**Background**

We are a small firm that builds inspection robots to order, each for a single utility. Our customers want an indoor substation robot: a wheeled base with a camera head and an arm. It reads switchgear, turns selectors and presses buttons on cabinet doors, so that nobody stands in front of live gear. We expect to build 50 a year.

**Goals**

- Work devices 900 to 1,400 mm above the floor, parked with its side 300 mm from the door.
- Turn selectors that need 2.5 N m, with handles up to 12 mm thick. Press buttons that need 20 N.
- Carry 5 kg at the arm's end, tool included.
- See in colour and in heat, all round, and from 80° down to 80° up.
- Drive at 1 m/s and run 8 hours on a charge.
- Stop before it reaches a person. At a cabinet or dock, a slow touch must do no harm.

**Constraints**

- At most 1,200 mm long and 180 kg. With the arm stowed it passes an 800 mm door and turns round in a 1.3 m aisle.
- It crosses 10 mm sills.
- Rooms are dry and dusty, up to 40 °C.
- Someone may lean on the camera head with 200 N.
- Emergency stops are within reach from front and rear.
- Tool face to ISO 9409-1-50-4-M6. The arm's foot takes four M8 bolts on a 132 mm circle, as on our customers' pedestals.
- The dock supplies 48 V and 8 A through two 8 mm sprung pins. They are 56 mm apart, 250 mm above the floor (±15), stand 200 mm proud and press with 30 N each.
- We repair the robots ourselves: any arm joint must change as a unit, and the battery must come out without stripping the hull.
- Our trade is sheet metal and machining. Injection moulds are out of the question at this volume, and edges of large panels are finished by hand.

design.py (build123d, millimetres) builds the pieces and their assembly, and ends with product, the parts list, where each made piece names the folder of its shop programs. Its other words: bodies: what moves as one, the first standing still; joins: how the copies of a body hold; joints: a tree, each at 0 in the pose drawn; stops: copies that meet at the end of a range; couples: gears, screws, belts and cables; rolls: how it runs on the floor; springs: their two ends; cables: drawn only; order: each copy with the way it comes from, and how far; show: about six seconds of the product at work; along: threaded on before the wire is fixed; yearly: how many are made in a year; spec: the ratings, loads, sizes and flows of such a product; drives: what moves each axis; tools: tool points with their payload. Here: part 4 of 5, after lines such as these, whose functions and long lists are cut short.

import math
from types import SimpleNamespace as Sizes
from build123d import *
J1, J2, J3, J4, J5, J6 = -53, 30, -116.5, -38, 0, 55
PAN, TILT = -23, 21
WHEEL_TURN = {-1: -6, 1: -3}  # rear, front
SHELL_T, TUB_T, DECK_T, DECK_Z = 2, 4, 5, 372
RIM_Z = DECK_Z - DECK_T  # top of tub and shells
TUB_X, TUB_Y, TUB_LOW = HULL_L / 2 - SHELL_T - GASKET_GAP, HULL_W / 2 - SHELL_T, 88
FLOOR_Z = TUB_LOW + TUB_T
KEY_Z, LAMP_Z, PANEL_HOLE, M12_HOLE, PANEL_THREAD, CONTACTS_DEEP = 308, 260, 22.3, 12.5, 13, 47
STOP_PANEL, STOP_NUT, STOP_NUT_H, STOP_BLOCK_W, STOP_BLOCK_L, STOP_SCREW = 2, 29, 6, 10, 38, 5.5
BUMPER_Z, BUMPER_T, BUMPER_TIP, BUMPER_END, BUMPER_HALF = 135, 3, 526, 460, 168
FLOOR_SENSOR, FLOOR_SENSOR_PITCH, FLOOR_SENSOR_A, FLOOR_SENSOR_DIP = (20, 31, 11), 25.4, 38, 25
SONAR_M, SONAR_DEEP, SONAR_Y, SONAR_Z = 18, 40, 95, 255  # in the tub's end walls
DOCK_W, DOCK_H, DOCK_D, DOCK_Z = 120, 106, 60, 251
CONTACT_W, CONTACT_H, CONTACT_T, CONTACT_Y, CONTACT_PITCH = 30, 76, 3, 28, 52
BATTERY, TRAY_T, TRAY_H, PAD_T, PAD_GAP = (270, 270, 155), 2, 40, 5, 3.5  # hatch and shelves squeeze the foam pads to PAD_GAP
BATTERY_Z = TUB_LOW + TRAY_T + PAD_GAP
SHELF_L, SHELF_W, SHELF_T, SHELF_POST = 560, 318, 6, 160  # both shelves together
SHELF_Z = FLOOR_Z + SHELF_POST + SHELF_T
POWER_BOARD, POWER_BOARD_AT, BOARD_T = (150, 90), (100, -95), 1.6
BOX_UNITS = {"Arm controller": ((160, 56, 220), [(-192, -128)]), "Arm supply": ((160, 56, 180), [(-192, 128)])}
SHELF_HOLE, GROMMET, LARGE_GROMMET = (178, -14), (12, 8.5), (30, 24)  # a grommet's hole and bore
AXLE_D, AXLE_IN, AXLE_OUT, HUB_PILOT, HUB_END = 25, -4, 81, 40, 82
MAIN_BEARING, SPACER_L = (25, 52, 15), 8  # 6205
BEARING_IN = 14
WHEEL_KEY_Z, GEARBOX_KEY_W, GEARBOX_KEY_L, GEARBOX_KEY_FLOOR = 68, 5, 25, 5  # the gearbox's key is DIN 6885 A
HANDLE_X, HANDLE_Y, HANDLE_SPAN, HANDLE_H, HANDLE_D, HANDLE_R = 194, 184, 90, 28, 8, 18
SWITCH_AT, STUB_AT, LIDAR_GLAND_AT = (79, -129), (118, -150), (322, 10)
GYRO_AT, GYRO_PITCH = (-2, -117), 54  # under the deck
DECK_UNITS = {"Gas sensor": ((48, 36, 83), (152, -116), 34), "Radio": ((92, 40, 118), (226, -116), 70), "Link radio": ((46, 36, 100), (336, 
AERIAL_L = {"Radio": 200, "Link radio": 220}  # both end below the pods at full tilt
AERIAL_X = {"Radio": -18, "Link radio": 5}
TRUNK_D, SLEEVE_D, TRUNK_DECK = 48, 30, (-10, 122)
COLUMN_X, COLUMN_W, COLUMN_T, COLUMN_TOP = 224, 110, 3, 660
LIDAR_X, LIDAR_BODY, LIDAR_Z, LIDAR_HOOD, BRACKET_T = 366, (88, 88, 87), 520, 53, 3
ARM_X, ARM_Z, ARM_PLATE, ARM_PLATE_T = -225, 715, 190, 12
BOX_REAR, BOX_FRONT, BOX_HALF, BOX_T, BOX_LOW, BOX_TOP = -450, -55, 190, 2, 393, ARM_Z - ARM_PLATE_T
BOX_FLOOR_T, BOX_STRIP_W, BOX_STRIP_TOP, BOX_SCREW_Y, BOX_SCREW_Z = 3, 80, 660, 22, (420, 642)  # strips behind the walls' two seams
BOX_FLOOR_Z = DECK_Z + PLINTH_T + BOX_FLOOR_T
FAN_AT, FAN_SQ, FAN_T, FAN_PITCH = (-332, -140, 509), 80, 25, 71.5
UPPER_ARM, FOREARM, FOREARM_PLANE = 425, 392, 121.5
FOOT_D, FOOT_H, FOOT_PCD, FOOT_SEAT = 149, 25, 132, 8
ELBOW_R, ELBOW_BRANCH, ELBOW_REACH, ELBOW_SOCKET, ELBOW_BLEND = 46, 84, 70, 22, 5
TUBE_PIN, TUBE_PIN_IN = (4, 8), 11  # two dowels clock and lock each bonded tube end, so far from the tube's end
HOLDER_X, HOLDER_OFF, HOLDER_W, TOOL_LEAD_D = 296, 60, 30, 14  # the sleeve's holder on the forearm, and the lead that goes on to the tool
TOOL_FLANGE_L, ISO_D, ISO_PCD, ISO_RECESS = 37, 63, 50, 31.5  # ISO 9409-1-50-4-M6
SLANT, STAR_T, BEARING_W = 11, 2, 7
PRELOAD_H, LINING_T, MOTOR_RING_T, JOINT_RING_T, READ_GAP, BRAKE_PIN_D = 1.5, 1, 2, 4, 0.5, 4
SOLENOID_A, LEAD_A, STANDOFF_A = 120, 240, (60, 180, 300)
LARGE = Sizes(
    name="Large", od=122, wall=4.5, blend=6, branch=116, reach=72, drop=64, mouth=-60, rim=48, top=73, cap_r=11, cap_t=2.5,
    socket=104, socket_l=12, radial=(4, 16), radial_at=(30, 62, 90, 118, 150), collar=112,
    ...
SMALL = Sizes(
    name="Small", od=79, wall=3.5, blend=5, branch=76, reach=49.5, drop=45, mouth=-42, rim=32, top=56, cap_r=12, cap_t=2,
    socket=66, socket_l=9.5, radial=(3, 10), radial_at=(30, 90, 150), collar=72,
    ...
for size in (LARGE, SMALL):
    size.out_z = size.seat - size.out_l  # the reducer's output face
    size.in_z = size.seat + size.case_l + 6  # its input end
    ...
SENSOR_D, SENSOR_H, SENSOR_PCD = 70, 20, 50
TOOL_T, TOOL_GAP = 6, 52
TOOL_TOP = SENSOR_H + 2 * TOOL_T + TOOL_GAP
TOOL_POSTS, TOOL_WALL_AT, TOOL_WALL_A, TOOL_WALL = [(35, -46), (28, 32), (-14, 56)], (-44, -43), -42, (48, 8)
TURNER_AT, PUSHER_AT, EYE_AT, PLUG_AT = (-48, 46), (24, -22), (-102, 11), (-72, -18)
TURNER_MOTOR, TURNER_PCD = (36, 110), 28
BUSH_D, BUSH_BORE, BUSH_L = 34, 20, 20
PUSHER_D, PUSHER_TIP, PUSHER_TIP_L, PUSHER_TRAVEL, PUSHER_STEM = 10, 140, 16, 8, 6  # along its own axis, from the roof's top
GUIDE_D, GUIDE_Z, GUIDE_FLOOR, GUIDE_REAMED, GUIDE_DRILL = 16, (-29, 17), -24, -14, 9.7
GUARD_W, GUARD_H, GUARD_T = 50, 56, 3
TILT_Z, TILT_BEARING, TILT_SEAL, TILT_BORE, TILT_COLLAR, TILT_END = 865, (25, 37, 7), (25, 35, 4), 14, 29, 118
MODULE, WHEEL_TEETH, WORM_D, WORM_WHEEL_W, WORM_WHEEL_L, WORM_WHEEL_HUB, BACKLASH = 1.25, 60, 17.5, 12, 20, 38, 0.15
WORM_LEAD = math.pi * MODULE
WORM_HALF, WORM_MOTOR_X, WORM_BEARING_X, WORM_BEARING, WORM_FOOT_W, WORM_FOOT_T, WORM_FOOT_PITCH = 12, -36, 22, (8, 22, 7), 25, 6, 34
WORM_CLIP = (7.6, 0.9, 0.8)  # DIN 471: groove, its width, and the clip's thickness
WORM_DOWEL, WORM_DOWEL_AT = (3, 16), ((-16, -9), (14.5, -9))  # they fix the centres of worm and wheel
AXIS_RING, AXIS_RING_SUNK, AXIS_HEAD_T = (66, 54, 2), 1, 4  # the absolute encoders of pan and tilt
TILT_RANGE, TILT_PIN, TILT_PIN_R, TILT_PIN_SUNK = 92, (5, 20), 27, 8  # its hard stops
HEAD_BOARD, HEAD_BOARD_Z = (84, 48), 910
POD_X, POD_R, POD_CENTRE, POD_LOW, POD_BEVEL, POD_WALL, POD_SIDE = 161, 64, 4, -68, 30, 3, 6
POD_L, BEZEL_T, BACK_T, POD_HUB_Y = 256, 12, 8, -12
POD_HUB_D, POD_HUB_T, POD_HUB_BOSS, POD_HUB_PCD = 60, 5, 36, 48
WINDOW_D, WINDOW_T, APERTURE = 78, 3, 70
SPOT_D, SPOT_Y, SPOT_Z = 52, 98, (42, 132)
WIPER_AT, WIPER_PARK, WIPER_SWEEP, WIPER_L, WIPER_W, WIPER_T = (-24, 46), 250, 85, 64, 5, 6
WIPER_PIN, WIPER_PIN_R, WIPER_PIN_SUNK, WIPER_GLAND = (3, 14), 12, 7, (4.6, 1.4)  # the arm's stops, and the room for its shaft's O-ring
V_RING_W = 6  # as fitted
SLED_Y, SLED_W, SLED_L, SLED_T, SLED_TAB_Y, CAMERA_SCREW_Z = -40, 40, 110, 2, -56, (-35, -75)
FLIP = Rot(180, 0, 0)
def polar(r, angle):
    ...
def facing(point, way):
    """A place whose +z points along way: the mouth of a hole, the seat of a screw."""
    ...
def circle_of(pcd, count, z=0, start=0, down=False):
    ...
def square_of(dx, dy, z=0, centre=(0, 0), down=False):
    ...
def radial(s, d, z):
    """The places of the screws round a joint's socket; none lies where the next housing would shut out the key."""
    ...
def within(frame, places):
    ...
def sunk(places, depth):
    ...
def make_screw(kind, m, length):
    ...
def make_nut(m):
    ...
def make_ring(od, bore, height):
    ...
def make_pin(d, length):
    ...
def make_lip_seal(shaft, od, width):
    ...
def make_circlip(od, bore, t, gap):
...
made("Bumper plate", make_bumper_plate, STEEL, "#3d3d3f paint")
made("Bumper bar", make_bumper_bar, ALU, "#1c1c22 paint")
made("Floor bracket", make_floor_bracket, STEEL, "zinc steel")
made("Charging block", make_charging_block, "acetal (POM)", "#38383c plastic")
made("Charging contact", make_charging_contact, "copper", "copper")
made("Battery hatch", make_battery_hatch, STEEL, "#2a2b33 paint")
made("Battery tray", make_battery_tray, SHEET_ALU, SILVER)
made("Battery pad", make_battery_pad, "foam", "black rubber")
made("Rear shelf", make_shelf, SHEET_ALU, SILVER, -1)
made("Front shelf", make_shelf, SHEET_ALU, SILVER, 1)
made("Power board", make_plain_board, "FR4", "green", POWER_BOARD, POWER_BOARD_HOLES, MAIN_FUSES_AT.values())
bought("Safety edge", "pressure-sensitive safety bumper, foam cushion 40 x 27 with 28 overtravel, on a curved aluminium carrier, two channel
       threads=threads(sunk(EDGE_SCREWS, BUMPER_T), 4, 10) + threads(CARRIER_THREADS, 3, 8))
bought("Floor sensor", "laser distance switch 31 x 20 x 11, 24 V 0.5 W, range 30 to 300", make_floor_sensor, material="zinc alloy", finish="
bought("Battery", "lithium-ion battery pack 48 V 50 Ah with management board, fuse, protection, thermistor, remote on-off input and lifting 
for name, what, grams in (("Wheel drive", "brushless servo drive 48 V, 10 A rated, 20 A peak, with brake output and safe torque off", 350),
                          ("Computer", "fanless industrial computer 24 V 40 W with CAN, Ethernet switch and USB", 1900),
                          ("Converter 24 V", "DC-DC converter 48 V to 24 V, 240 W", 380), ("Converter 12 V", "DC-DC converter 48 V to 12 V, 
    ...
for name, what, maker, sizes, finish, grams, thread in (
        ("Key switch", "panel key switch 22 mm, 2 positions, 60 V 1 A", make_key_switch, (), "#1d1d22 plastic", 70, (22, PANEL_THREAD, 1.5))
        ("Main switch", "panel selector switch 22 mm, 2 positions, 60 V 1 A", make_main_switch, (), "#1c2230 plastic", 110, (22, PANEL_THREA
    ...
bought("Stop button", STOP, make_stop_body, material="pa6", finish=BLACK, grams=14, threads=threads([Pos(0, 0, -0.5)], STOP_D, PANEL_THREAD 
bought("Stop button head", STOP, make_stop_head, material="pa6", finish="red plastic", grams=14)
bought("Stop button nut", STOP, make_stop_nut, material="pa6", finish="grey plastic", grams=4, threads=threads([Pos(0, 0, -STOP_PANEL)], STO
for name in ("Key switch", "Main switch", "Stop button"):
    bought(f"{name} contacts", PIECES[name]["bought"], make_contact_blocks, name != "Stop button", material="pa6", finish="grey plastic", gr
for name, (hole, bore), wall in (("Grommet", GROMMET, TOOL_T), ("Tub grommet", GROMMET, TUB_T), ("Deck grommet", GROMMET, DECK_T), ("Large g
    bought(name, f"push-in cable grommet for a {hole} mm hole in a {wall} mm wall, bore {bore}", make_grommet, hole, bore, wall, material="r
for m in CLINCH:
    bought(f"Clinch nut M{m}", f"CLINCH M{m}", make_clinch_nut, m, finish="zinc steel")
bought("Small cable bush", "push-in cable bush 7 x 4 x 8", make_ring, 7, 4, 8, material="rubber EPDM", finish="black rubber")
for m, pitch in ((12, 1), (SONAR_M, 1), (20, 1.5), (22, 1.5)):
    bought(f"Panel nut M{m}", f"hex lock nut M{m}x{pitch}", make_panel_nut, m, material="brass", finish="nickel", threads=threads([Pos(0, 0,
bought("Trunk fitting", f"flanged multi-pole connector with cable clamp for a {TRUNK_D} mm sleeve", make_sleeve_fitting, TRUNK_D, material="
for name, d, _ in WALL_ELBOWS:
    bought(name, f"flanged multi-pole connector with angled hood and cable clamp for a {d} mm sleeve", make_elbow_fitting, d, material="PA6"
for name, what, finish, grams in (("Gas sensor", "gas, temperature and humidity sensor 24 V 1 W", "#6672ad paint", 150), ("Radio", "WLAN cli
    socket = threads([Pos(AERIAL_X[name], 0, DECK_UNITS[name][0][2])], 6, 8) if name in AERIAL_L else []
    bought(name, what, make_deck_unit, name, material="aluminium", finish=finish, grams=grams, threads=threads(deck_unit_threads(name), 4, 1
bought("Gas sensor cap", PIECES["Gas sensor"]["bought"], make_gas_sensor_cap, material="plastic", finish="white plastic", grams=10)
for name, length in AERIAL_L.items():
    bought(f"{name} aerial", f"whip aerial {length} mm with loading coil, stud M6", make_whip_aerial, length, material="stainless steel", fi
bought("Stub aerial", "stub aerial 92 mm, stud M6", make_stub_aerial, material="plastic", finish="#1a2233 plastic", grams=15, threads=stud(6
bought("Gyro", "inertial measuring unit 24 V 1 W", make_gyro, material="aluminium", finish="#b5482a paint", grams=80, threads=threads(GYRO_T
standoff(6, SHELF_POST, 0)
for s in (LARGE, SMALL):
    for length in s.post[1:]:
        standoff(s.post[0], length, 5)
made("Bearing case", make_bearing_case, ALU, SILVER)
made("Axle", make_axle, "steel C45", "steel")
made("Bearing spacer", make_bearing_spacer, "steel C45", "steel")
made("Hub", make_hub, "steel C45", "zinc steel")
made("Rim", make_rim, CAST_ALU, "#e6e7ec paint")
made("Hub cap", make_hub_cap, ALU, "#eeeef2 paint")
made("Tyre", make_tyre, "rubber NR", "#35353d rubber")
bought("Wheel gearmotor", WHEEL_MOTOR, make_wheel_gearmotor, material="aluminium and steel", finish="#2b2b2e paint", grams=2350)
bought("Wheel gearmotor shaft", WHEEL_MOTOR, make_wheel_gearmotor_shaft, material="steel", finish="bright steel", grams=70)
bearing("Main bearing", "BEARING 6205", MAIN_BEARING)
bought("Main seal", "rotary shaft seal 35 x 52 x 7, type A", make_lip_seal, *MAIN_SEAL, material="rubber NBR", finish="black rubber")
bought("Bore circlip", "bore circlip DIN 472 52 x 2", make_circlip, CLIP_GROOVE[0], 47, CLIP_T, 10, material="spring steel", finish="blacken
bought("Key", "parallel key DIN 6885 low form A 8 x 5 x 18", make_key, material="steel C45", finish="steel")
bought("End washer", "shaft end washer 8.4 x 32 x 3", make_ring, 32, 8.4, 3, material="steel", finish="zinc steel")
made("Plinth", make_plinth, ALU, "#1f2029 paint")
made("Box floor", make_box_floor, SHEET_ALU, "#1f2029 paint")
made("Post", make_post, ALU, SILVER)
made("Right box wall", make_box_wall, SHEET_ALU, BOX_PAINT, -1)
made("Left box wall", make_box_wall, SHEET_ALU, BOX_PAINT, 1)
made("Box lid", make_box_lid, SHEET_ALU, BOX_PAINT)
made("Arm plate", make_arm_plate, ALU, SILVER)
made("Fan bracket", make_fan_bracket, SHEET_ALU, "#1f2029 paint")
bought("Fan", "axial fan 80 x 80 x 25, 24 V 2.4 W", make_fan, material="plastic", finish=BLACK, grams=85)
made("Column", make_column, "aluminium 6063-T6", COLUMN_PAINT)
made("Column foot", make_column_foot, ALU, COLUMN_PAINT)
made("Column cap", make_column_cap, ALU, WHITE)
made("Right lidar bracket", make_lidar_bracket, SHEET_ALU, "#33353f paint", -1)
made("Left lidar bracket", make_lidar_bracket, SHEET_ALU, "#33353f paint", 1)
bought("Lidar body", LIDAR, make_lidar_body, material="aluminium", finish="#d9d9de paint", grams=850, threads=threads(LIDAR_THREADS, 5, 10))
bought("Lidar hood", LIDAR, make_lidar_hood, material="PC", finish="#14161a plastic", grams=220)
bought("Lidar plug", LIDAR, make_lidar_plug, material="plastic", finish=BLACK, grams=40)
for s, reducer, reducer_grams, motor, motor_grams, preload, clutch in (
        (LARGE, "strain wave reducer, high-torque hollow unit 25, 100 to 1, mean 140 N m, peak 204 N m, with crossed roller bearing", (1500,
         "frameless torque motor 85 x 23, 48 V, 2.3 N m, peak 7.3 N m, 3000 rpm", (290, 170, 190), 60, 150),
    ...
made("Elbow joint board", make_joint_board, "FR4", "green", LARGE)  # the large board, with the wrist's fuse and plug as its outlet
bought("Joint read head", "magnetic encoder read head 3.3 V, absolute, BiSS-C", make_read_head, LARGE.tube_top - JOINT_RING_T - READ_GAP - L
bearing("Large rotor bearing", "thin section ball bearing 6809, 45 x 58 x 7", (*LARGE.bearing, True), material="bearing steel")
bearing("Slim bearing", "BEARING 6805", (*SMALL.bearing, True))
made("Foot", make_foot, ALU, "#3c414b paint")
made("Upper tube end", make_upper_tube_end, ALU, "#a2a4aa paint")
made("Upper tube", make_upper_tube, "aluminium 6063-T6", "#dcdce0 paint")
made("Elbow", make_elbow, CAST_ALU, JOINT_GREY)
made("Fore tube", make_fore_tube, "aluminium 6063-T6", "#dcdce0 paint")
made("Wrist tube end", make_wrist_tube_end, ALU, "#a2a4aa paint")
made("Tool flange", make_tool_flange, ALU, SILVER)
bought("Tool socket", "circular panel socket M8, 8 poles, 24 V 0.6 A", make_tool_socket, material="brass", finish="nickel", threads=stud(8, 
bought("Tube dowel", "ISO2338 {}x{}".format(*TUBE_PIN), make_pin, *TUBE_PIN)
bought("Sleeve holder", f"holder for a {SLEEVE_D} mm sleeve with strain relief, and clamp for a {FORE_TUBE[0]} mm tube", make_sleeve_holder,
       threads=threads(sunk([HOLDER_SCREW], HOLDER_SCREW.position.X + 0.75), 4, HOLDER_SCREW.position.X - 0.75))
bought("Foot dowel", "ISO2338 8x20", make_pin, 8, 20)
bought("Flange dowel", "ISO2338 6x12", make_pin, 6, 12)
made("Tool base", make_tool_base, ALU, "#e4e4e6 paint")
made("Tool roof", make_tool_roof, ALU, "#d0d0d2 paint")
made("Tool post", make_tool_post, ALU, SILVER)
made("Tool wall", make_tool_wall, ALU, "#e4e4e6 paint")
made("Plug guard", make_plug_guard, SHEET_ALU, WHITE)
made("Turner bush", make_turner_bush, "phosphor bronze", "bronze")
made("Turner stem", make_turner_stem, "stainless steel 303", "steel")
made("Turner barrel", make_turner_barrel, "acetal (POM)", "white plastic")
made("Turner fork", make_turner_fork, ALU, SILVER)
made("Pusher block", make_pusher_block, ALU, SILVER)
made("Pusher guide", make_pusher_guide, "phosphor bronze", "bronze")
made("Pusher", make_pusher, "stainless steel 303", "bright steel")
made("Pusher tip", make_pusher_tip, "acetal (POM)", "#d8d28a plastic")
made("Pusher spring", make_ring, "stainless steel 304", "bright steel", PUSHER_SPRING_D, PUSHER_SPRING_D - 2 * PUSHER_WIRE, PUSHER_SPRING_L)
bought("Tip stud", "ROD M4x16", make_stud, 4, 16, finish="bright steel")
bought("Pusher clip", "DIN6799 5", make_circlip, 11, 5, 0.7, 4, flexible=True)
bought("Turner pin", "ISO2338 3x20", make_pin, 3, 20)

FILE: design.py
bought("Force sensor", "six-axis force and torque sensor 70 x 20, 24 V 2 W, ISO 9409-1-50-4-M6, with a slot for the dowel", make_force_sensor, material="aluminium", finish=SILVER, grams=260, threads=threads(SENSOR_THREADS, 5, 9))
bought("Tool plug", f"heavy-duty connector with side-entry hood for a {TOOL_LEAD_D} mm cable, 24 poles", make_tool_plug, material="PA6", finish="#15151a plastic", grams=90, threads=threads(PLUG_SCREWS, 3, 8))
bought("Tool controller", "DC motor controller 24 V 3 A with encoder input and CAN", make_tool_controller, material="plastic", finish="#4c4d4c plastic", grams=35, threads=threads(TOOL_BOX_SCREWS, 3, 8))
EYE = "depth camera with lens and LED ring light, 24 V 8 W"
bought("Wrist camera", EYE, make_wrist_camera, material="aluminium", finish="#8d9b98 paint", grams=150, threads=threads(EYE_SCREWS, 3, 8))
bought("Ring light case", EYE, make_ring_light_case, material="aluminium", finish="#1c1c1e paint", grams=110)
bought("Ring light face", EYE, make_ring_light_face, material="acrylic", finish="#bcbabc plastic", grams=14)
TURNER = "planetary gear motor 36 mm, 24 V, 60 rpm, 3 N m, encoder, pilot 19"
bought("Turner motor", TURNER, make_small_gearmotor, *TURNER_MOTOR, 8, TURNER_SCREWS, 3, 18.9, material="steel", finish="#26262a paint", grams=480, threads=threads(TURNER_SCREWS, 3, 7.2))
bought("Turner motor shaft", TURNER, make_flatted_shaft, 8, 20, 7, material="steel", finish="bright steel", grams=10)

made("Pan base", make_pan_base, ALU, WHITE)
made("Spindle", make_spindle, "stainless steel 303", "steel")
made("Head tray", make_head_tray, ALU, WHITE)
made("Drive cheek", make_cheek, ALU, WHITE, -1)
made("Board cheek", make_cheek, ALU, WHITE, 1)
made("Hood", make_hood, SHEET_ALU, WHITE)
made("Tilt shaft", make_tilt_shaft, "stainless steel 303", "steel")
made("Worm wheel", make_worm_wheel, "phosphor bronze", "bronze")
made("Worm", make_worm, "alloy steel 42CrMo4", "steel")
made("Worm bracket", make_worm_bracket, ALU, SILVER)
made("Head board", make_plain_board, "FR4", "green", HEAD_BOARD, HEAD_BOARD_HOLES)
STEPPER = "NEMA stepper motor 17, 42 x 34, D shaft 5, 0.26 N m, 1.3 A"
bought("Stepper", STEPPER, make_stepper, material="steel", finish="#2b2b2e paint", grams=215, threads=threads(NEMA_SCREWS, 3, 4.5))
bought("Stepper shaft", STEPPER, make_flatted_shaft, 5, 24, 4.5, material="steel", finish="bright steel", grams=5)
bearing("Worm bearing", "BEARING 608", WORM_BEARING)
bought("Worm clip", "shaft circlip DIN 471 8 x 0.8", make_circlip, 11, WORM_CLIP[0], WORM_CLIP[2], 1.5, material="spring steel", finish="blackened steel", flexible=True)
bought("Worm dowel", "ISO2338 {}x{}".format(*WORM_DOWEL), make_pin, *WORM_DOWEL)
bought("Tilt stop pin", "ISO2338 {}x{}".format(*TILT_PIN), make_pin, *TILT_PIN)
bought("Spindle circlip", "shaft circlip DIN 471 25 x 1.2", make_circlip, 30, 23.9, 1.2, 4, material="spring steel", finish="blackened steel", flexible=True)
bought("Tilt seal", "rotary shaft seal 25 x 35 x 4", make_lip_seal, *TILT_SEAL, material="rubber NBR", finish="black rubber")
bought("Axis encoder ring", "magnetic encoder ring 66 x 54, absolute 17 bit", make_ring, *AXIS_RING, material="steel with magnet rim", finish="#3a3330 plastic")
bought("Axis read head", "magnetic encoder read head 3.3 V, absolute, BiSS-C, in a case with two holes", make_axis_read_head, material="plastic", finish=BLACK, grams=5)
bought("Pod seal", f"V-ring seal for a {AXLE_D} mm shaft", make_v_ring, AXLE_D, V_RING_W, material="rubber NBR", finish="black rubber")
bought("Head vent", "pressure-equalising vent plug M6", make_screw, "ISO7380", 6, 5, material="stainless steel", finish="#8a8c92 paint", threads=stud(6, 5))
SLIP_RING = "capsule slip ring 13 mm, 18 ways, 1.5 A, with four Ethernet pairs"
bought("Slip ring body", SLIP_RING, make_slip_ring_body, material="plastic", finish=BLACK, grams=10)
bought("Slip ring rotor", SLIP_RING, make_slip_ring_rotor, material="plastic", finish="gold", grams=4)
for n, side in (("Camera", -1), ("Thermal", 1)):
    made(f"{n} pod body", make_pod_body, "aluminium 6063-T6", "#dedfdd paint", side)
    made(f"{n} bezel", make_bezel, ALU, WHITE, side)
    made(f"{n} shade", make_shade, SHEET_ALU, WHITE, side)
made("Pod back", make_pod_back, ALU, WHITE)
made("Pod hub", make_pod_hub, ALU, WHITE)
made("Camera sled", make_sled, SHEET_ALU, SILVER)
made("Wiper arm", make_wiper_arm, ALU, "#3a3a3c paint")
bought("Zoom camera", "block zoom camera 30x, 12 V 5 W", make_camera, 50, 112, 54, material="aluminium", finish="#3a3a3c paint", grams=330, threads=threads(CAMERA_SCREWS, 3, 7))
bought("Thermal camera", "thermal camera core 640 x 480 with lens, 12 V 3 W", make_camera, 46, 92, 48, material="aluminium", finish="#2a2a2c paint", grams=260, threads=threads(CAMERA_SCREWS, 3, 7))
bought("Camera window", "grey-coated glass window 78 x 3", make_disc, WINDOW_D, WINDOW_T, material="glass", finish="#77797a glass")
GERMANIUM = "germanium window 50 x 3 in a black mount 78"
bought("Thermal window mount", GERMANIUM, make_ring, WINDOW_D, 50, WINDOW_T, material="aluminium", finish="#2e3033 paint")
bought("Thermal window", GERMANIUM, make_disc, 50, WINDOW_T, material="germanium", finish="#808184 glass", grams=31)
SPOT = "LED spotlight 12 V 6 W, 52 mm, with foot"
bought("Spotlight", SPOT, make_spotlight, material="aluminium", finish=WHITE, grams=190)
bought("Spotlight lens", SPOT, make_spotlight_lens, material="glass", finish="#7d7b7c glass", grams=7)
WIPER = "gear motor 16 mm, 12 V, 20 rpm, 0.2 N m, with encoder"
bought("Wiper motor", WIPER, make_small_gearmotor, 16, 42, 3, WIPER_SCREWS, 2, material="steel", finish="zinc steel", grams=32, threads=threads(WIPER_SCREWS, 2, 4.8))
bought("Wiper motor shaft", WIPER, make_flatted_shaft, 3, BEZEL_T + 9, 2.5, material="steel", finish="bright steel", grams=2)
bought("Wiper seal", "ORING 3x1", make_o_ring, 3, 1, material="rubber NBR", finish="black rubber")
bought("Wiper stop pin", "ISO2338 {}x{}".format(*WIPER_PIN), make_pin, *WIPER_PIN)
bought("Wiper blade", "wiper blade 44 mm", make_wiper_blade, material="rubber EPDM", finish="black rubber")


# ================================================================ layout and order of assembly
# Every screw goes in with medium thread locker, those in plastics and on covers excepted.
PLACES, BODIES, JOINS, ORDER, JOINTS, STOPS, COUPLES, DRIVES, WHEELS = {}, {"base": []}, [], [], [], [], [], [], []
SCREW_NAMES = {"ISO4762": "Cap screw", "ISO7380": "Button screw", "ISO10642": "Countersunk screw", "ISO4026": "Set screw"}
CAP, BUTTON, FLUSH, GRUB = SCREW_NAMES
X, Y, Z = Vector(1, 0, 0), Vector(0, 1, 0), Vector(0, 0, 1)


def along(frame, way=Z):
    """A direction of that frame in the product's."""
    return (frame * Pos(way)).position - frame.position


def plain(vector):
    return [round(v, 6) + 0 for v in vector]


def copy_of(piece, place, body):
    PLACES.setdefault(piece, []).append(place)
    name = f"{piece}-{len(PLACES[piece])}"
    BODIES.setdefault(body, []).append(name)
    return name


def join(how, a, *others):
    JOINS.extend([a, b, how] for b in others)


def hinge(name, on, moves, frame, span=None, stops=(), **more):
    """stops: for each end of its span, the two copies that meet there."""
    JOINTS.append({"name": name, "type": "hinge", "on": on, "moves": moves, "at": plain(frame.position), "axis": plain(along(frame)), **({"range": span} if span else {}), **more})
    STOPS.extend({"joint": name, "at": at, "between": pair} for at, pair in zip(span or (), stops))


def slide(name, on, moves, frame, stops, **more):
    """stops: for each end of its travel, the two copies that meet there."""
    JOINTS.append({"name": name, "type": "slide", "on": on, "moves": moves, "at": plain(frame.position), "axis": plain(along(frame)), "range": sorted(stops), **more})
    STOPS.extend({"joint": name, "at": at, "between": pair} for at, pair in stops.items())


class Bench:
    """A sub-assembly, or without a name the robot itself. Places and ways are given in its frame."""

    def __init__(self, name, body, frame=Pos()):
        self.name, self.body, self.frame, self.steps = name, body, frame, [] if name else ORDER

    def put(self, names, way=Z, travel=120, **more):
        self.steps.append({"put": names, **(more or {"from": plain(along(self.frame, way)), "travel": travel})})

    def fit(self, piece, place=Pos(), way=Z, travel=120, body=None):
        name = copy_of(piece, self.frame * place, body or self.body)
        self.put([name], way, travel)
        return name

    def unit(self, parts, way=Z, travel=120):
        """The parts of one bought unit, each (piece, place) or (piece, place, body)."""
        names = [copy_of(part[0], self.frame * part[1], part[2] if len(part) > 2 else self.body) for part in parts]
        self.put(names, way, travel)
        return names

    def bearing(self, kind, place, inner, outer, way, travel=120):
        return self.unit([(f"{kind} inner ring", place, inner), (f"{kind} outer ring", place, outer)], way, travel)

    def each(self, piece, places, travel, body=None):
        """Copies that each come along their own z; those that come the same way share a step."""
        batches = {}
        for place in places:
            batches.setdefault(tuple(round(v, 4) for v in along(place)), (along(place), []))[1].append(copy_of(piece, self.frame * place, body or self.body))
        for way, names in batches.values():
            self.put(names, way, travel)
        return [name for _, names in batches.values() for name in names]

    def screws(self, kind, m, length, places, body=None, room=12):
        piece = f"{SCREW_NAMES[kind]} M{m}x{length}"
        bought(piece, f"{kind} M{m}x{length}", make_screw, kind, m, length, finish="bright steel")
        return self.each(piece, places, length + room, body)

    def nuts(self, m, places):
        bought(f"Nut M{m}", f"ISO4032 M{m}", make_nut, m, finish="bright steel")
        return self.each(f"Nut M{m}", places, 20)

    def panel(self, piece, place, m, thickness):
        name, = self.each(piece, [place], 70)
        self.each(f"Panel nut M{m}", [place * Pos(0, 0, -thickness) * FLIP], 50)
        if f"{piece} contacts" in PIECES:
            self.fit(f"{piece} contacts", place, along(place, -Z), 20)
        return name

    def stop_button(self, place, thickness):
        self.unit([("Stop button", place), ("Stop button head", place)], along(place), 70)
        self.fit("Stop button nut", place * Pos(0, 0, STOP_PANEL - thickness), along(place, -Z), 20)
        self.fit("Stop button contacts", place, along(place, -Z), 20)

    def clinch_nuts(self, sheet, m, places, thickness):
        """Pressed in on the far face of the holes at places."""
        join("press", sheet, *self.each(f"Clinch nut M{m}", [place * FLIP for place in sunk(places, thickness)], 12))

    def take(self, other, way=Z, travel=200, **more):
        ORDER.append({"group": other.name, "steps": other.steps})
        self.put([f"@{other.name}"], way, travel, **more)


def hub_bearings(bench, seat, frame, inner, outer):
    """Two 6205 with spacer, circlip and lip seal, all fitted from +z of frame; the first lies on z = 0."""
    width, way, inner_rings = MAIN_BEARING[2], along(frame), []
    for z in (0, width + SPACER_L):
        rings = bench.bearing("Main bearing", frame * Pos(0, 0, z), inner, outer, way)
        join("press", seat, rings[1])
        inner_rings.append(rings[0])
        if not z:
            bench.fit("Bearing spacer", frame * Pos(0, 0, width), way, body=inner)
    join("snap", seat, bench.fit("Bore circlip", frame * Pos(0, 0, 2 * width + SPACER_L), way, 40, outer))
    join("press", seat, bench.fit("Main seal", frame * Pos(0, 0, 2 * width + SPACER_L + 10.5) * FLIP, way, 40, outer))
    return inner_rings


def fit_wheel(robot, end, side):
    name = f"{'front' if end > 0 else 'rear'} {'left' if side > 0 else 'right'} wheel"
    frame, spin = axle_frame(end, side), Rot(0, 0, WHEEL_TURN[end])
    module = Bench(f"{name} drive", "base", frame)
    case = module.fit("Bearing case")
    inner_rings = hub_bearings(module, case, Pos(0, 0, BEARING_IN), name, "base")
    axle = module.fit("Axle", spin, -Z, body=name)
    join("press", axle, *inner_rings, module.fit("Key", spin * Pos(0, 0, WHEEL_KEY_Z), along(spin, X), 6, name))
    module.fit("Hub", spin, body=name)
    module.fit("End washer", Pos(0, 0, HUB_END), body=name)
    module.screws(BUTTON, 8, 20, [Pos(0, 0, HUB_END + 3)], name)
    motor = module.unit([("Wheel gearmotor", Rot(0, 0, 90 + 90 * side)), ("Wheel gearmotor shaft", spin, name)], -Z)
    module.screws(CAP, 5, 20, sunk(GEARBOX_SCREWS, -8))
    robot.take(module, along(frame), 260)
    robot.screws(CAP, 6, 20, within(frame, sunk(CASE_SCREWS, -10)), room=80)
    wheel = Bench(f"{name} on the bench", name, frame * spin)
    rim, tyre = wheel.fit("Rim"), wheel.fit("Tyre", way=-Z)
    join("glue", rim, tyre)
    robot.take(wheel, along(frame))
    robot.screws(BUTTON, 6, 20, within(frame * spin, WHEEL_BOLTS), name)
    join("press", rim, robot.fit("Hub cap", frame, along(frame), 30, name))
    hinge(name, "base", name, Pos(frame.position) * Rot(-90, 0, 0))
    WHEELS.append([name, tyre])
    DRIVES.append({"joint": name, "by": motor, "rated": 25, "peak": 40, "speed": 360, "brake": True})


def fit_units(bench, units, z, screw):
    for piece, (size, spots) in units.items():
        for spot in spots:
            bench.fit(piece, Pos(*spot, z), travel=260)
    bench.screws(CAP, 4, screw, units_screws(units, z))


def fit_board(bench, piece, frame, places):
    bench.each("Standoff M3x12", within(frame, places), 20)
    bench.fit(piece, frame * Pos(0, 0, 12), along(frame), 60)
    bench.screws(CAP, 3, 6, within(frame * Pos(0, 0, 12 + BOARD_T), places))


def fit_hull(robot):
    tub = robot.fit("Tub")
    robot.clinch_nuts(tub, 6, [p for end in (-1, 1) for side in (-1, 1) for p in within(axle_frame(end, side), CASE_SCREWS)] + sunk(PLINTH_BOLTS, BOX_FLOOR_Z - RIM_Z), TUB_T)
    robot.clinch_nuts(tub, 6, HATCH_SCREWS, 2 * TUB_T)
    join("glue", tub, *robot.each("Shell seal", [shell_seal_place(end, side) for end in (-1, 1) for side in (-1, 1)], 20))
    for piece, side in (("Right shell", -1), ("Left shell", 1)):
        robot.fit(piece, way=Y * side, travel=260)
        robot.screws(BUTTON, 4, 8, shell_screws(side))
        robot.panel("Signal lamp", bevel_place(side, LAMP_Z), 12, SHELL_T)
    robot.panel("Key switch", bevel_place(-1, KEY_Z), 22, SHELL_T)
    for end in (-1, 1):
        for side in (-1, 1):
            robot.fit("Bumper bar", bar_frame(end, side), X * end)
            robot.screws(CAP, 6, 20, sunk(within(bar_frame(end, side), BAR_END_SCREWS), -TUB_T))
        bumper = Bench(f"{'front' if end > 0 else 'rear'} bumper", "base", bumper_frame(end) * Pos(0, 0, BUMPER_Z))
        bumper.fit("Bumper plate")
        bumper.fit("Safety edge", way=-Z)
        bumper.screws(BUTTON, 4, 10, EDGE_SCREWS)
        for frame in FLOOR_BRACKETS.values():
            bumper.fit("Floor bracket", frame, -Z, 20)
            bumper.screws(BUTTON, 3, 8, within(frame, FLOOR_BRACKET_SCREWS))
            bumper.each("Floor sensor", [frame * FLOOR_SENSOR_SEAT], 20)
            bumper.screws(CAP, 3, 14, within(frame * FLOOR_SENSOR_SEAT * Pos(0, 0, FLOOR_SENSOR[2]), FLOOR_SENSOR_SCREWS))
        robot.take(bumper, path=[[0, 0, 26], [200 * end, 0, 0]])
        robot.screws(BUTTON, 6, 12, [bar_frame(end, side) * p * Pos(0, 0, BUMPER_T) for side in (-1, 1) for p in BAR_TOP_SCREWS])
    for place in BUMPER_GLANDS.values():
        robot.panel("Small gland", place, 12, TUB_T)
    for place in SONARS[-1] + SONARS[1]:
        robot.panel("Sonar", place, SONAR_M, TUB_T)
    dock = Bench("charging plug", "base", DOCK_FRAME)
    dock.fit("Charging block")
    for side in (-1, 1):
        place = Pos(side * CONTACT_Y, 0, DOCK_D)
        dock.fit("Charging contact", place)
        dock.screws(FLUSH, 3, 12, within(place, CONTACT_SCREWS))  # each contact's lead is brazed to its back
    robot.take(dock, -X)
    robot.screws(CAP, 5, 20, sunk(within(DOCK_FRAME, DOCK_SCREWS), -TUB_T))
    join("press", tub, *robot.each("Tub grommet", sunk(within(DOCK_FRAME, DOCK_LEADS), -TUB_T), 15))
    for end in (-1, 1):
        for side in (-1, 1):
            fit_wheel(robot, end, side)
    posts = SHELF_POSTS[-1] + SHELF_POSTS[1]
    robot.each(f"Standoff M6x{SHELF_POST}", posts, 300)
    robot.screws(BUTTON, 6, 16, [place * FLIP for place in sunk(posts, TUB_T)])

def fit_electrics(robot):
    """The shelves go in through the front deck's opening, and the rear one is plugged up before it is slid back.
    The battery goes in and comes out from below on its hatch, with the robot on a lift; its plugs lie on the front shelf, so the front deck must be off to reach them."""
    for piece, end in (("Rear shelf", -1), ("Front shelf", 1)):
        shelf = Bench(f"{piece.lower()} with its units", "base")
        plate = shelf.fit(piece, Pos(0, 0, SHELF_Z))
        fit_units(shelf, shelf_units(end), SHELF_Z, 8)
        if end > 0:
            join("press", plate, shelf.fit("Large grommet", Pos(*SHELF_HOLE, SHELF_Z), Z, 20))
            fit_board(shelf, "Power board", Pos(0, 0, SHELF_Z) * POWER_BOARD_FRAME, POWER_BOARD_HOLES)
        robot.take(shelf, **({"path": [[0, 0, 8], [235, 0, 0], [0, 0, 150]]} if end < 0 else {}))
        robot.screws(BUTTON, 6, 16, sunk(SHELF_POSTS[end], FLOOR_Z - SHELF_Z))
    pack = Bench("battery on its hatch", "base")
    pack.fit("Battery hatch")
    tray = pack.fit("Battery tray", Pos(0, 0, TUB_LOW))
    pack.screws(BUTTON, 3, 6, TRAY_SCREWS)
    join("glue", tray, pack.fit("Battery pad", Pos(0, 0, TUB_LOW + TRAY_T)))
    join("glue", pack.fit("Battery", Pos(0, 0, BATTERY_Z)), pack.fit("Battery pad", Pos(0, 0, BATTERY_Z + BATTERY[2])))
    robot.take(pack, -Z, 180)
    robot.screws(BUTTON, 6, 16, HATCH_SCREWS)


def fit_sleeve_fitting(bench, piece, d, place, length):
    bench.fit(piece, place, along(place))
    bench.screws(BUTTON, 4, length, within(place, fitting_screws(d)), room=70)


def fit_deck(robot):
    deck = Bench("dressed deck", "base")
    leads = [Pos(*deck_unit_lead(name), RIM_Z) * FLIP for name in DECK_UNITS]
    join("press", deck.fit("Front deck"), deck.fit("Large grommet", Pos(COLUMN_X, 0, DECK_Z), Z, 20), *deck.each("Deck grommet", leads, 20))
    deck.each("Handle", [Pos(HANDLE_X, side * HANDLE_Y, DECK_Z) for side in (-1, 1)], 40)
    deck.screws(FLUSH, 4, 12, HANDLE_SCREWS)
    for piece, spot, m in (("Main switch", SWITCH_AT, 22), ("Cable gland", LIDAR_GLAND_AT, 20)):
        deck.panel(piece, Pos(*spot, DECK_Z), m, DECK_T)
    deck.fit("Stub aerial", Pos(*STUB_AT, DECK_Z))
    for name, (size, spot, _) in DECK_UNITS.items():
        place = Pos(*spot, DECK_Z)
        if name in AERIAL_L:
            deck.fit(name, place)
            deck.fit(f"{name} aerial", place * Pos(AERIAL_X[name], 0, size[2]))
        else:
            deck.unit([(name, place), ("Gas sensor cap", place * Pos(0, 0, size[2] - 9))])
        deck.screws(BUTTON, 4, 12, deck_unit_screws(name))
    deck.fit("Gyro", Pos(*GYRO_AT, RIM_Z), -Z)
    deck.screws(FLUSH, 4, 12, GYRO_SCREWS)
    fit_sleeve_fitting(deck, "Trunk fitting", TRUNK_D, Pos(*TRUNK_DECK, DECK_Z), 10)
    fit_column(deck)
    robot.take(deck, path=[[0, 0, 15], [30, 0, 0], [0, 0, 120]])
    robot.screws(FLUSH, 4, 10, DECK_SCREWS)


def fit_box(robot):
    robot.fit("Rear deck")
    stand = Bench("pedestal", "base")
    stand.fit("Plinth")
    stand.clinch_nuts(stand.fit("Box floor"), 4, BOX_SCREWS, BOX_T + BOX_FLOOR_T)
    stand.each("Post", sunk(POSTS, -BOX_FLOOR_Z), 40)
    stand.screws(CAP, 8, 30, [Pos(0, 0, DECK_Z + 9) * p * FLIP for p in POSTS])
    fit_units(stand, BOX_UNITS, BOX_FLOOR_Z, 12)
    stand.fit("Fan bracket")
    stand.screws(CAP, 4, 12, FAN_FOOT_SCREWS)
    stand.fit("Fan", FAN_FRAME, -Y)
    stand.screws(CAP, 4, 35, within(FAN_FRAME, square_of(FAN_PITCH, FAN_PITCH, FAN_T)))
    stand.nuts(4, within(FAN_FRAME, square_of(FAN_PITCH, FAN_PITCH, -BOX_T, down=True)))
    robot.take(stand)
    robot.screws(CAP, 6, 40, PLINTH_BOLTS)
    robot.fit("Box lid")
    robot.fit("Arm plate", Pos(ARM_X, 0, ARM_Z))
    robot.screws(BUTTON, 8, 30, sunk(POSTS, -ARM_Z))


def close_box(robot):
    right, left = Bench("right wall with socket", "base"), Bench("left wall with elbows", "base")
    right.fit("Right box wall")
    right.panel("Pendant socket", PENDANT, 22, BOX_T)
    right.panel("Service port", SERVICE_PORT_FRAME, 12, BOX_T)
    right.stop_button(BOX_STOPS[-1], BOX_T)
    left.fit("Left box wall")
    left.stop_button(BOX_STOPS[1], BOX_T)
    for piece, d, port in WALL_ELBOWS:
        fit_sleeve_fitting(left, piece, d, port, 12)
        left.nuts(4, [port * p * Pos(0, 0, -4 - BOX_T) * FLIP for p in fitting_screws(d)])
    robot.take(right, -Y, 220)
    robot.take(left, Y, 220)
    robot.screws(BUTTON, 4, 8, BOX_SCREWS)


def fit_brake(module, number, s, link, driven):
    """The pin catches the star, and the star slips on its hub if the motor is still turning."""
    n, rotor, frame = s.name, f"rotor {number}", module.frame
    clutch = Bench(f"brake hub {number}", rotor, frame)
    hub = clutch.fit(f"{n} brake hub")
    join("press", hub, clutch.bearing(f"{n} tube bearing", Pos(0, 0, s.shaft_top), driven, rotor, -Z, 20)[1])
    join("glue", hub, clutch.fit(f"{n} brake lining", Pos(0, 0, s.star_z - LINING_T), Z, 20))
    module.take(clutch, Z, 60)
    star = module.fit(f"{n} brake star", Pos(0, 0, s.star_z), body=f"brake star {number}")
    spring = module.fit(f"{n} clutch spring", Pos(0, 0, s.star_z + STAR_T), body=rotor)
    module.fit(f"{n} motor encoder ring", Pos(0, 0, s.hub_top), body=rotor)
    module.screws(CAP, *s.in_screw, circle_of(s.in_pcd, 6, s.hub_top + MOTOR_RING_T), rotor)
    hinge(f"clutch {number}", rotor, f"brake star {number}", frame * Pos(0, 0, s.star_z), holds_by=[spring, star])
    brake = Rot(0, 0, SOLENOID_A) * Pos(0, 0, s.web_top)
    coil, pin = module.unit([(f"{n} brake solenoid", brake), (f"{n} brake pin", brake, f"brake pin {number}")])
    tip = solenoid_span(s)[0] - 0.4
    slide(f"brake {number}", link, f"brake pin {number}", frame * brake * facing((tip, 0, s.solenoid[2] / 2), (-1, 0, 0)), {0: [pin, coil], round(tip - s.star[0], 1): [pin, star]}, holds_by=[coil, pin])
    module.screws(CAP, 2.5, 8, solenoid_screws(s))


def joint_module(number, s, frame, flange, link, driven):
    """Builds a joint on the bench. The housing at frame belongs to link, the output flange at flange to driven."""
    n, rotor, turn = s.name, f"rotor {number}", frame.inverse() * flange
    module = Bench(f"joint {number}", link, frame)
    housing = module.fit(f"{n} housing")
    module.fit(f"{n} preload spring", Pos(0, 0, s.web + BEARING_W), -Z)
    inner, _ = module.bearing("Large rotor bearing" if s is LARGE else "Slim bearing", Pos(0, 0, s.web), rotor, link, -Z)
    stator, _ = module.unit([(f"{n} stator", Pos()), (f"{n} windings", Pos())], -Z)
    spindle = Bench(f"rotor {number} on its shaft", rotor, frame)
    shaft, magnets = spindle.fit(f"{n} rotor shaft"), spindle.fit(f"{n} rotor")
    module.take(spindle, -Z, 120)
    _, output, cam = module.unit([(f"{n} reducer case", Pos()), (f"{n} reducer output", turn, driven), (f"{n} reducer input", Pos(), rotor)], -Z)
    module.screws(CAP, s.m, 4 * s.m, circle_of(s.pcd, s.screws, s.seat - s.flange_t, down=True))
    hinge(rotor, link, rotor, frame)
    fit_brake(module, number, s, link, driven)
    end = Bench(f"output {number}", driven, flange)
    plate = end.fit(f"{n} output flange")
    join("press", plate, end.fit(f"{n} cable tube"))
    join("glue", plate, end.fit(f"{n} joint seal", Pos(0, 0, -s.drop)))
    module.take(end, -Z, 140)
    module.screws(CAP, s.m, 3 * s.m if s is LARGE else 10, within(turn, circle_of(s.out_pcd, s.screws, flange_seat(s), down=True)), driven)
    m, lower, upper = s.post
    module.each(f"Standoff M{m}x{lower}", post_places(s, s.web_top), 30)
    board = Bench(f"board {number}", link, frame * Pos(0, 0, s.board_z))
    join("solder", board.fit("Elbow joint board" if number == 3 else f"{n} joint board"), board.fit(f"{n} motor read head", Pos(s.head_r, 0, 0) * FLIP, -Z, 10), board.fit("Joint read head", Pos(s.board_hole / 2 + 3.5, 0, BOARD_T), Z, 10))
    module.take(board, Z, 60)
    seat = Pos(0, 0, s.tube_top - JOINT_RING_T)
    module.fit(f"{n} joint encoder ring", seat, body=driven)  # with its set screw undone it lifts off, and the board after it
    module.screws(GRUB, 2.5, 8, [seat * facing((0, -s.tube[2] / 2 - 8, JOINT_RING_T / 2), (0, -1, 0))], driven, 4)
    module.each(f"Standoff M{m}x{upper}", post_places(s, s.board_z + BOARD_T), 30)
    join("glue", housing, stator, module.fit(f"{n} cap gasket", slant(s).location))
    module.fit(f"{n} cap")
    module.screws(CAP, m, 8, post_places(s, cap_seat(s)))
    join("press", shaft, inner)
    join("glue", shaft, magnets)
    carried = number in (1, 2)  # these two housings turn on their own output flanges
    drawn = (J1, J2, J3, -J4, J5, -J6)[number - 1]
    hinge(f"J{number}", *((driven, link) if carried else (link, driven)), frame, [-360 - drawn, 360 - drawn])
    COUPLES.append({"follows": rotor, "drive": f"J{number}", "ratio": 100 if carried else -100, "between": [cam, output], "unit": True})
    DRIVES.append({"joint": f"J{number}", "by": [stator, magnets], "rated": 140 if s is LARGE else 14, "peak": 150 if s is LARGE else 28, "speed": 180, "brake": True})
    return module


LARGE_STEP, SMALL_STEP = LARGE.reach + LARGE.drop, SMALL.reach + SMALL.drop
OUT_1 = Pos(ARM_X, 0, ARM_Z + FOOT_H + LARGE.drop)
HOUSING_1 = OUT_1 * Rot(0, 0, J1 - 90)
OUT_2 = HOUSING_1 * Pos(LARGE_STEP, 0, 0) * Rot(0, 90, 0)
HOUSING_2 = OUT_2 * Rot(0, 0, 180 + J2)
HOUSING_3 = HOUSING_2 * Pos(UPPER_ARM, 0, 0) * Rot(0, 0, 180)
OUT_3 = HOUSING_3 * Rot(0, 0, 180 + J3)
ELBOW = OUT_3 * Pos(0, 0, -FOREARM_PLANE)
HOLDER = ELBOW * Pos(HOLDER_X, 0, 0) * Rot(0, 90, 0)
HOUSING_4 = ELBOW * Pos(FOREARM, 0, 0) * Rot(0, 180, 0)
OUT_4 = HOUSING_4 * Rot(0, 0, -J4)
HOUSING_5 = OUT_4 * Pos(0, 0, -SMALL_STEP) * Rot(0, -90, 0)
OUT_5 = HOUSING_5 * Rot(0, 0, J5 + 90)
HOUSING_6 = OUT_5 * Pos(0, 0, -SMALL_STEP) * Rot(0, -90, 0)
OUT_6 = HOUSING_6 * Rot(0, 0, -J6)
TOOL = OUT_6 * Pos(0, 0, -SMALL.drop - TOOL_FLANGE_L) * FLIP


def fit_tool(robot):
    flange = Bench("tool flange with socket", "tool", TOOL)
    plate = flange.fit("Tool flange")
    flange.each("Tool socket", [TOOL_SOCKET], 20)
    join("press", plate, flange.fit("Flange dowel", ISO_DOWEL * Pos(0, 0, -7)))
    robot.take(flange, along(TOOL), 40)
    robot.screws(FLUSH, *SMALL.radial, within(TOOL, radial(SMALL, SMALL.branch, SMALL.socket_l / 2 - TOOL_FLANGE_L)), "tool")
    robot.fit("Force sensor", TOOL, along(TOOL), 30, "tool")
    robot.screws(CAP, 6, 16, within(TOOL, sunk(ISO_SCREWS, -8)), "tool")

    lower = Bench("tool base with plug", "tool", TOOL)
    join("press", lower.fit("Tool base"), lower.fit("Grommet", Pos(*PLUG_AT, TOOL_FLOOR)), lower.fit("Grommet", Pos(0, 0, TOOL_FLOOR)))
    lower.each("Tool post", [Pos(*spot, TOOL_FLOOR) for spot in TOOL_POSTS], 20)
    lower.fit("Tool wall", Pos(0, 0, TOOL_FLOOR) * WALL_FRAME)
    lower.screws(FLUSH, 4, 16, [Pos(0, 0, SENSOR_H) * p * FLIP for p in TOOL_TIES])
    lower.fit("Tool controller", Pos(*TOOL_BOX_AT, TOOL_FLOOR))
    lower.screws(CAP, 3, 12, within(Pos(*TOOL_BOX_AT, SENSOR_H), TOOL_BOX_SCREWS))
    lower.fit("Plug guard", Pos(*PLUG_AT, SENSOR_H), -Z)
    lower.fit("Tool plug", Pos(*PLUG_AT, SENSOR_H - GUARD_T), -Z)
    lower.screws(FLUSH, 3, 16, within(Pos(*PLUG_AT, TOOL_FLOOR), PLUG_SCREWS))
    robot.take(lower, along(TOOL), 90)
    robot.screws(FLUSH, 5, 12, within(TOOL, sunk(SENSOR_THREADS, -TOOL_T)), "tool")

    upper, turner, pusher = Bench("tool roof with turner and pusher", "tool", TOOL), Pos(*TURNER_AT), PUSHER_FOOT * LEAN
    upper.fit("Tool roof")
    motor = upper.unit([("Turner motor", turner * Pos(0, 0, TOOL_CEILING)), ("Turner motor shaft", turner * Pos(0, 0, TOOL_CEILING), "turner")], -Z)
    upper.fit("Turner bush", turner)
    upper.screws(CAP, 3, 30, within(turner * Pos(0, 0, TOOL_TOP + BUSH_L), TURNER_SCREWS))
    fork = Bench("knob fork", "turner", TOOL * turner)
    barrel = fork.fit("Turner barrel")
    shanks = [fork.fit("Turner stem", way=-Z), fork.fit("Turner fork")]
    for shank, pin in zip(shanks, fork.each("Turner pin", sunk(TURNER_PINS, 21), 30)):
        join("press", shank, pin)
    upper.take(fork, Z, 40)
    upper.screws(GRUB, 6, 6, sunk([turner * STEM_SCREW], 1), "turner")
    plunger = Bench("pusher in its block", "tool", TOOL * pusher)
    stand, guide = plunger.fit("Pusher block"), plunger.fit("Pusher guide")
    join("glue", stand, guide)
    plunger.fit("Pusher spring", Pos(0, 0, GUIDE_FLOOR))
    rod = plunger.fit("Pusher", body="pusher")
    clip = plunger.fit("Pusher clip", Pos(0, 0, GUIDE_Z[0] - 0.7), -X, 12, "pusher")
    join("snap", rod, clip)
    plunger.fit("Tip stud", Pos(0, 0, PUSHER_TIP - PUSHER_TIP_L + 9), Z, 20, "pusher")
    plunger.fit("Pusher tip", travel=20, body="pusher")
    upper.take(plunger, along(pusher), 50)
    upper.screws(CAP, 3, 12, within(PUSHER_FOOT * Pos(0, 0, -TOOL_T), PUSHER_BLOCK_SCREWS))
    robot.take(upper, along(TOOL), 130)
    robot.screws(FLUSH, 4, 16, within(TOOL * Pos(0, 0, TOOL_TOP), TOOL_TIES), "tool")
    robot.unit([(piece, TOOL * Pos(*EYE_AT, TOOL_FLOOR), "tool") for piece in ("Wrist camera", "Ring light case", "Ring light face")], along(TOOL, -X), 80)
    robot.screws(CAP, 3, 12, within(TOOL * Pos(*EYE_AT, SENSOR_H), EYE_SCREWS), "tool")
    hinge("turner", "tool", "turner", TOOL * turner * Pos(0, 0, TOOL_CEILING))
    slide("pusher", "tool", "pusher", TOOL * pusher, {0: [clip, guide], -PUSHER_TRAVEL: [rod, guide]})
    DRIVES.append({"joint": "turner", "by": motor, "rated": 3, "peak": 6, "speed": 360, "brake": False})


def fit_arm(robot):
    def plug_in(module, s, socket, link):
        """The module's output flange goes into the socket whose face is at z = 0 of that frame."""
        robot.take(module, along(socket), 40)
        robot.screws(FLUSH, *s.radial, within(socket, socket_screws(s)), link)

    def dowel(bench, end, places):
        join("press", end, *bench.each("Tube dowel", sunk(places, TUBE_PIN[1]), 15))

    foot = Pos(ARM_X, 0, ARM_Z)
    join("press", "Arm plate-1", *robot.each("Foot dowel", sunk(within(foot, FOOT_DOWELS), ARM_PLATE_T), 40))
    robot.fit("Foot", foot)
    robot.screws(CAP, 8, 20, sunk(within(foot, FOOT_BOLTS), -FOOT_SEAT))
    plug_in(joint_module(1, LARGE, HOUSING_1, OUT_1, "shoulder", "base"), LARGE, foot * Pos(0, 0, FOOT_H), "base")
    plug_in(joint_module(2, LARGE, HOUSING_2, OUT_2, "upper arm", "shoulder"), LARGE, HOUSING_1 * branch_frame(LARGE), "shoulder")
    lower, upper = HOUSING_2 * branch_frame(LARGE), HOUSING_3 * branch_frame(LARGE)
    tube = Bench("upper arm tube", "upper arm")
    first = tube.fit("Upper tube end", lower)
    middle, second = tube.fit("Upper tube", lower * Pos(0, 0, TUBE_END_SEAT), along(lower), 40), tube.fit("Upper tube end", upper, along(lower), 40)
    join("glue", middle, first, second)
    dowel(tube, first, within(lower, UPPER_END_PINS))
    dowel(tube, second, within(upper, UPPER_END_PINS))
    plug_in(tube, LARGE, lower, "upper arm")
    robot.take(joint_module(3, LARGE, HOUSING_3, OUT_3, "upper arm", "forearm"), along(lower), 40)
    robot.screws(FLUSH, *LARGE.radial, within(upper, socket_screws(LARGE)), "upper arm")
    wrist, tube = HOUSING_4 * branch_frame(SMALL), Bench("forearm tube", "forearm")
    elbow = tube.fit("Elbow", ELBOW)
    middle = tube.fit("Fore tube", ELBOW * ELBOW_MOUTH * Pos(0, 0, -ELBOW_SOCKET), along(ELBOW, X), 40)
    join("clamp", middle, tube.fit("Sleeve holder", HOLDER, along(ELBOW, X), 70))
    tube.screws(CAP, 4, 16, [HOLDER * HOLDER_SCREW])
    end = tube.fit("Wrist tube end", wrist, along(ELBOW, X), 40)
    join("glue", middle, elbow, end)
    dowel(tube, elbow, within(ELBOW, ELBOW_PINS))
    dowel(tube, end, within(wrist, WRIST_END_PINS))
    robot.take(tube, along(ELBOW, -Z), 30)
    robot.screws(FLUSH, *LARGE.radial, within(ELBOW, sunk_socket(LARGE, ELBOW_FACE)), "forearm")
    for number, housing, out, link, driven in ((4, HOUSING_4, OUT_4, "forearm", "wrist 1"), (5, HOUSING_5, OUT_5, "wrist 1", "wrist 2"), (6, HOUSING_6, OUT_6, "wrist 2", "tool")):
        robot.take(joint_module(number, SMALL, housing, out, link, driven), along(housing, -X), 25)
        robot.screws(FLUSH, *SMALL.radial, within(housing * branch_frame(SMALL), socket_screws(SMALL)), link)
    fit_tool(robot)


COLUMN = Pos(COLUMN_X, 0, 0)
HEAD = COLUMN * Rot(0, 0, PAN)
PODS = HEAD * Pos(0, 0, TILT_Z) * Rot(90 - TILT, 0, 0)
TILT_SHAFT = PODS * Plane(origin=(0, 0, 0), x_dir=(0, -1, 0), z_dir=(1, 0, 0)).location


def pod_frame(side):
    return PODS * Pos(side * POD_X, -POD_HUB_Y, 0)


def worm_turn(axis, wheel):
    """How far the worm is turned when a groove lies on the wheel's nearest tooth."""
    middle = axis.inverse() * wheel * Pos(0, 0, WORM_WHEEL_L - WORM_WHEEL_W / 2)
    tooth = min(((middle * Pos(*polar(MODULE * WHEEL_TEETH / 2, k * 360 / WHEEL_TEETH))).position for k in range(WHEEL_TEETH)), key=lambda p: p.length)
    return math.degrees(math.atan2(middle.position.Y, middle.position.X)) - 360 * tooth.Z / WORM_LEAD


def axis_head_place(side):
    """The wheel lies toward side * y of the worm's bracket."""
    return AXIS_HEAD_SEAT * Rot(0, 0, 90 - 90 * side)


def worm_drive(joint, frame, wheel, wheel_place, side, speed):
    body, drive = f"{joint} worm", Bench(f"{joint} drive", "head", frame)
    spin = WORM_AXIS * Rot(0, 0, worm_turn(frame * WORM_AXIS, wheel_place))
    bracket = drive.fit("Worm bracket")
    inner, outer = drive.bearing("Worm bearing", WORM_AXIS * Pos(0, 0, WORM_BEARING_X), body, "head", -X, 80)
    worm = drive.fit("Worm", spin, -X, 80, body)
    join("glue", bracket, outer)  # retaining compound: the worm thrusts both ways
    join("press", worm, inner)
    join("snap", worm, drive.fit("Worm clip", WORM_AXIS * Pos(0, 0, WORM_BEARING_X + WORM_BEARING[2]), X, 12, body))
    motor = drive.unit([("Stepper", WORM_AXIS * Pos(0, 0, WORM_MOTOR_X)), ("Stepper shaft", spin * Pos(0, 0, WORM_MOTOR_X), body)], -X, 40)
    drive.screws(CAP, 3, 8, within(WORM_AXIS * Pos(0, 0, WORM_MOTOR_X + 5), NEMA_SCREWS))
    drive.screws(GRUB, 3, 5, [spin * WORM_SET_SCREW], body)
    drive.fit("Axis read head", axis_head_place(side))
    drive.screws(CAP, 2.5, 8, within(AXIS_HEAD_SEAT * Pos(0, 0, AXIS_HEAD_T), AXIS_HEAD_SCREWS))
    hinge(body, "head", body, frame * WORM_AXIS)
    COUPLES.append({"follows": body, "drive": joint, "ratio": side * WHEEL_TEETH, "between": [worm, wheel]})
    DRIVES.append({"joint": joint, "by": motor, "rated": 5, "peak": 6, "speed": speed, "brake": False})
    return drive


def fit_worm_wheel(bench, shaft, place, way, body):
    join("press", shaft, bench.fit("Key", place * Pos(0, 0, WORM_WHEEL_L / 2 - 0.5), along(place, X), 10, body))
    ringed = Bench(f"{body} worm wheel with ring", body, place)
    wheel = ringed.fit("Worm wheel")
    join("glue", wheel, ringed.fit("Axis encoder ring", Pos(0, 0, WORM_WHEEL_L - AXIS_RING_SUNK), Z, 10))
    bench.take(ringed, way, 120)
    return wheel


def fit_pod(head, shaft, name, side):
    frame = pod_frame(side)
    pod, hub = Bench(f"{name.lower()} pod", "pods", frame), pod_hub_frame(side)
    body = pod.fit(f"{name} pod body")
    pod.fit("Pod hub", hub, -X * side, 40)
    pod.screws(FLUSH, 4, 10, within(hub, POD_HUB_SCREWS))
    pod.fit(f"{name} shade", way=Y)
    if side < 0:
        join("press", body, pod.fit("Small cable bush", SPOT_LEAD * Pos(0, 0, -0.5) * FLIP, Y, 20))
        pod.unit([("Spotlight", Pos()), ("Spotlight lens", Pos(0, SPOT_Y, SPOT_Z[1] - 3))], Y)
        pod.screws(BUTTON, 4, 10, sunk(SHADE_SCREWS[1:], -3))
    pod.screws(BUTTON, 4, 8, SHADE_SCREWS[:1] if side < 0 else SHADE_SCREWS)
    join("press", shaft, head.fit("Pod seal", TILT_SHAFT * facing((0, 0, side * (POD_X - POD_R - POD_HUB_T)), (0, 0, -side)), along(PODS, X * side), 40, "pods"))  # it shuts the hub's bore and keyway
    join("press", shaft, head.fit("Key", TILT_SHAFT * Pos(0, 0, side * POD_KEY_Z), along(TILT_SHAFT, X), 10, "pods"))
    head.take(pod, along(PODS, X * side), 60)
    head.screws(GRUB, 5, 5, [frame * hub * pod_hub_set_screw(way) * Pos(0, 0, -0.5) for way in (-1, 1)], "pods")
    front = Bench(f"{name.lower()} front", "pods", frame * Pos(0, 0, POD_L / 2))
    bezel, glass = front.fit(f"{name} bezel"), Pos(0, 0, BEZEL_T - WINDOW_T)
    join("glue", bezel, front.fit("Camera window", glass) if side < 0 else front.unit([("Thermal window mount", glass), ("Thermal window", glass)])[0])
    front.fit("Camera sled", way=-Z)
    front.screws(CAP, 3, 8, sunk(SLED_SCREWS, -SLED_T))
    front.fit("Zoom camera" if side < 0 else "Thermal camera", way=-Z)
    front.screws(CAP, 3, 6, sunk(CAMERA_SCREWS, -SLED_T))
    if side < 0:
        arm = Pos(*WIPER_AT, BEZEL_T) * Rot(0, 0, WIPER_PARK)
        pins = front.each("Wiper stop pin", sunk(WIPER_PINS, WIPER_PIN_SUNK), 15)
        join("press", bezel, *pins)
        front.fit("Wiper seal", WIPER_FRAME * Pos(0, 0, WIPER_GLAND[1] / 2), -Z, 10)
        motor = front.unit([("Wiper motor", WIPER_FRAME), ("Wiper motor shaft", arm * Pos(0, 0, -BEZEL_T) * Rot(0, 0, 180), "wiper")], -Z, 60)
        front.screws(CAP, 2, 12, within(WIPER_FRAME * Pos(0, 0, BEZEL_T - 3), WIPER_SCREWS))
        wiper = Bench("wiper with blade", "wiper", front.frame * arm)
        lever = wiper.fit("Wiper arm")
        join("glue", lever, wiper.fit("Wiper blade", way=-Z, travel=10))
        front.take(wiper, Z, 20)
        front.screws(GRUB, 3, 5, [arm * WIPER_SET_SCREW], "wiper")
        hinge("wiper", "pods", "wiper", front.frame * arm, [0, WIPER_SWEEP], [[lever, pin] for pin in pins])
        DRIVES.append({"joint": "wiper", "by": motor, "rated": 0.2, "peak": 0.4, "speed": 120, "brake": False})
    head.take(front, along(frame), 160)  # bezel, back and hood are bedded on flange sealant, which is not drawn
    head.screws(FLUSH, 4, 20, within(frame, pod_ports(POD_L / 2 + BEZEL_T)), "pods")
    head.fit("Pod back", frame * Pos(0, 0, -POD_L / 2), along(frame, -Z), 30, "pods")
    head.screws(FLUSH, 4, 16, within(frame, pod_ports(-POD_L / 2 - BACK_T, True)), "pods")


def fit_column(deck):
    column = Bench("column", "base", COLUMN)
    column.fit("Column")
    column.panel("Microphone", MICROPHONE, 12, COLUMN_T)
    column.stop_button(COLUMN_STOP, COLUMN_T)
    column.fit("Right lidar bracket", way=X)
    column.fit("Left lidar bracket", way=X)
    column.screws(BUTTON, 5, 12, BRACKET_SCREWS)
    column.nuts(5, [place * FLIP for place in sunk(BRACKET_SCREWS, BRACKET_T + COLUMN_T)])
    column.fit("Column foot", Pos(0, 0, COLUMN_LOW), -Z)
    column.screws(BUTTON, 5, 12, COLUMN_SCREWS[:4])
    deck.take(column, Z, 300)
    deck.screws(CAP, 8, 20, within(COLUMN * Pos(0, 0, COLUMN_LOW), COLUMN_BOLTS))
    deck.nuts(8, [COLUMN * Pos(0, 0, RIM_Z) * place * FLIP for place in COLUMN_BOLTS])
    deck.unit([(piece, COLUMN * LIDAR_FRAME) for piece in ("Lidar body", "Lidar hood", "Lidar plug")], X)
    deck.screws(BUTTON, 5, 10, within(COLUMN, LIDAR_SIDE_SCREWS))
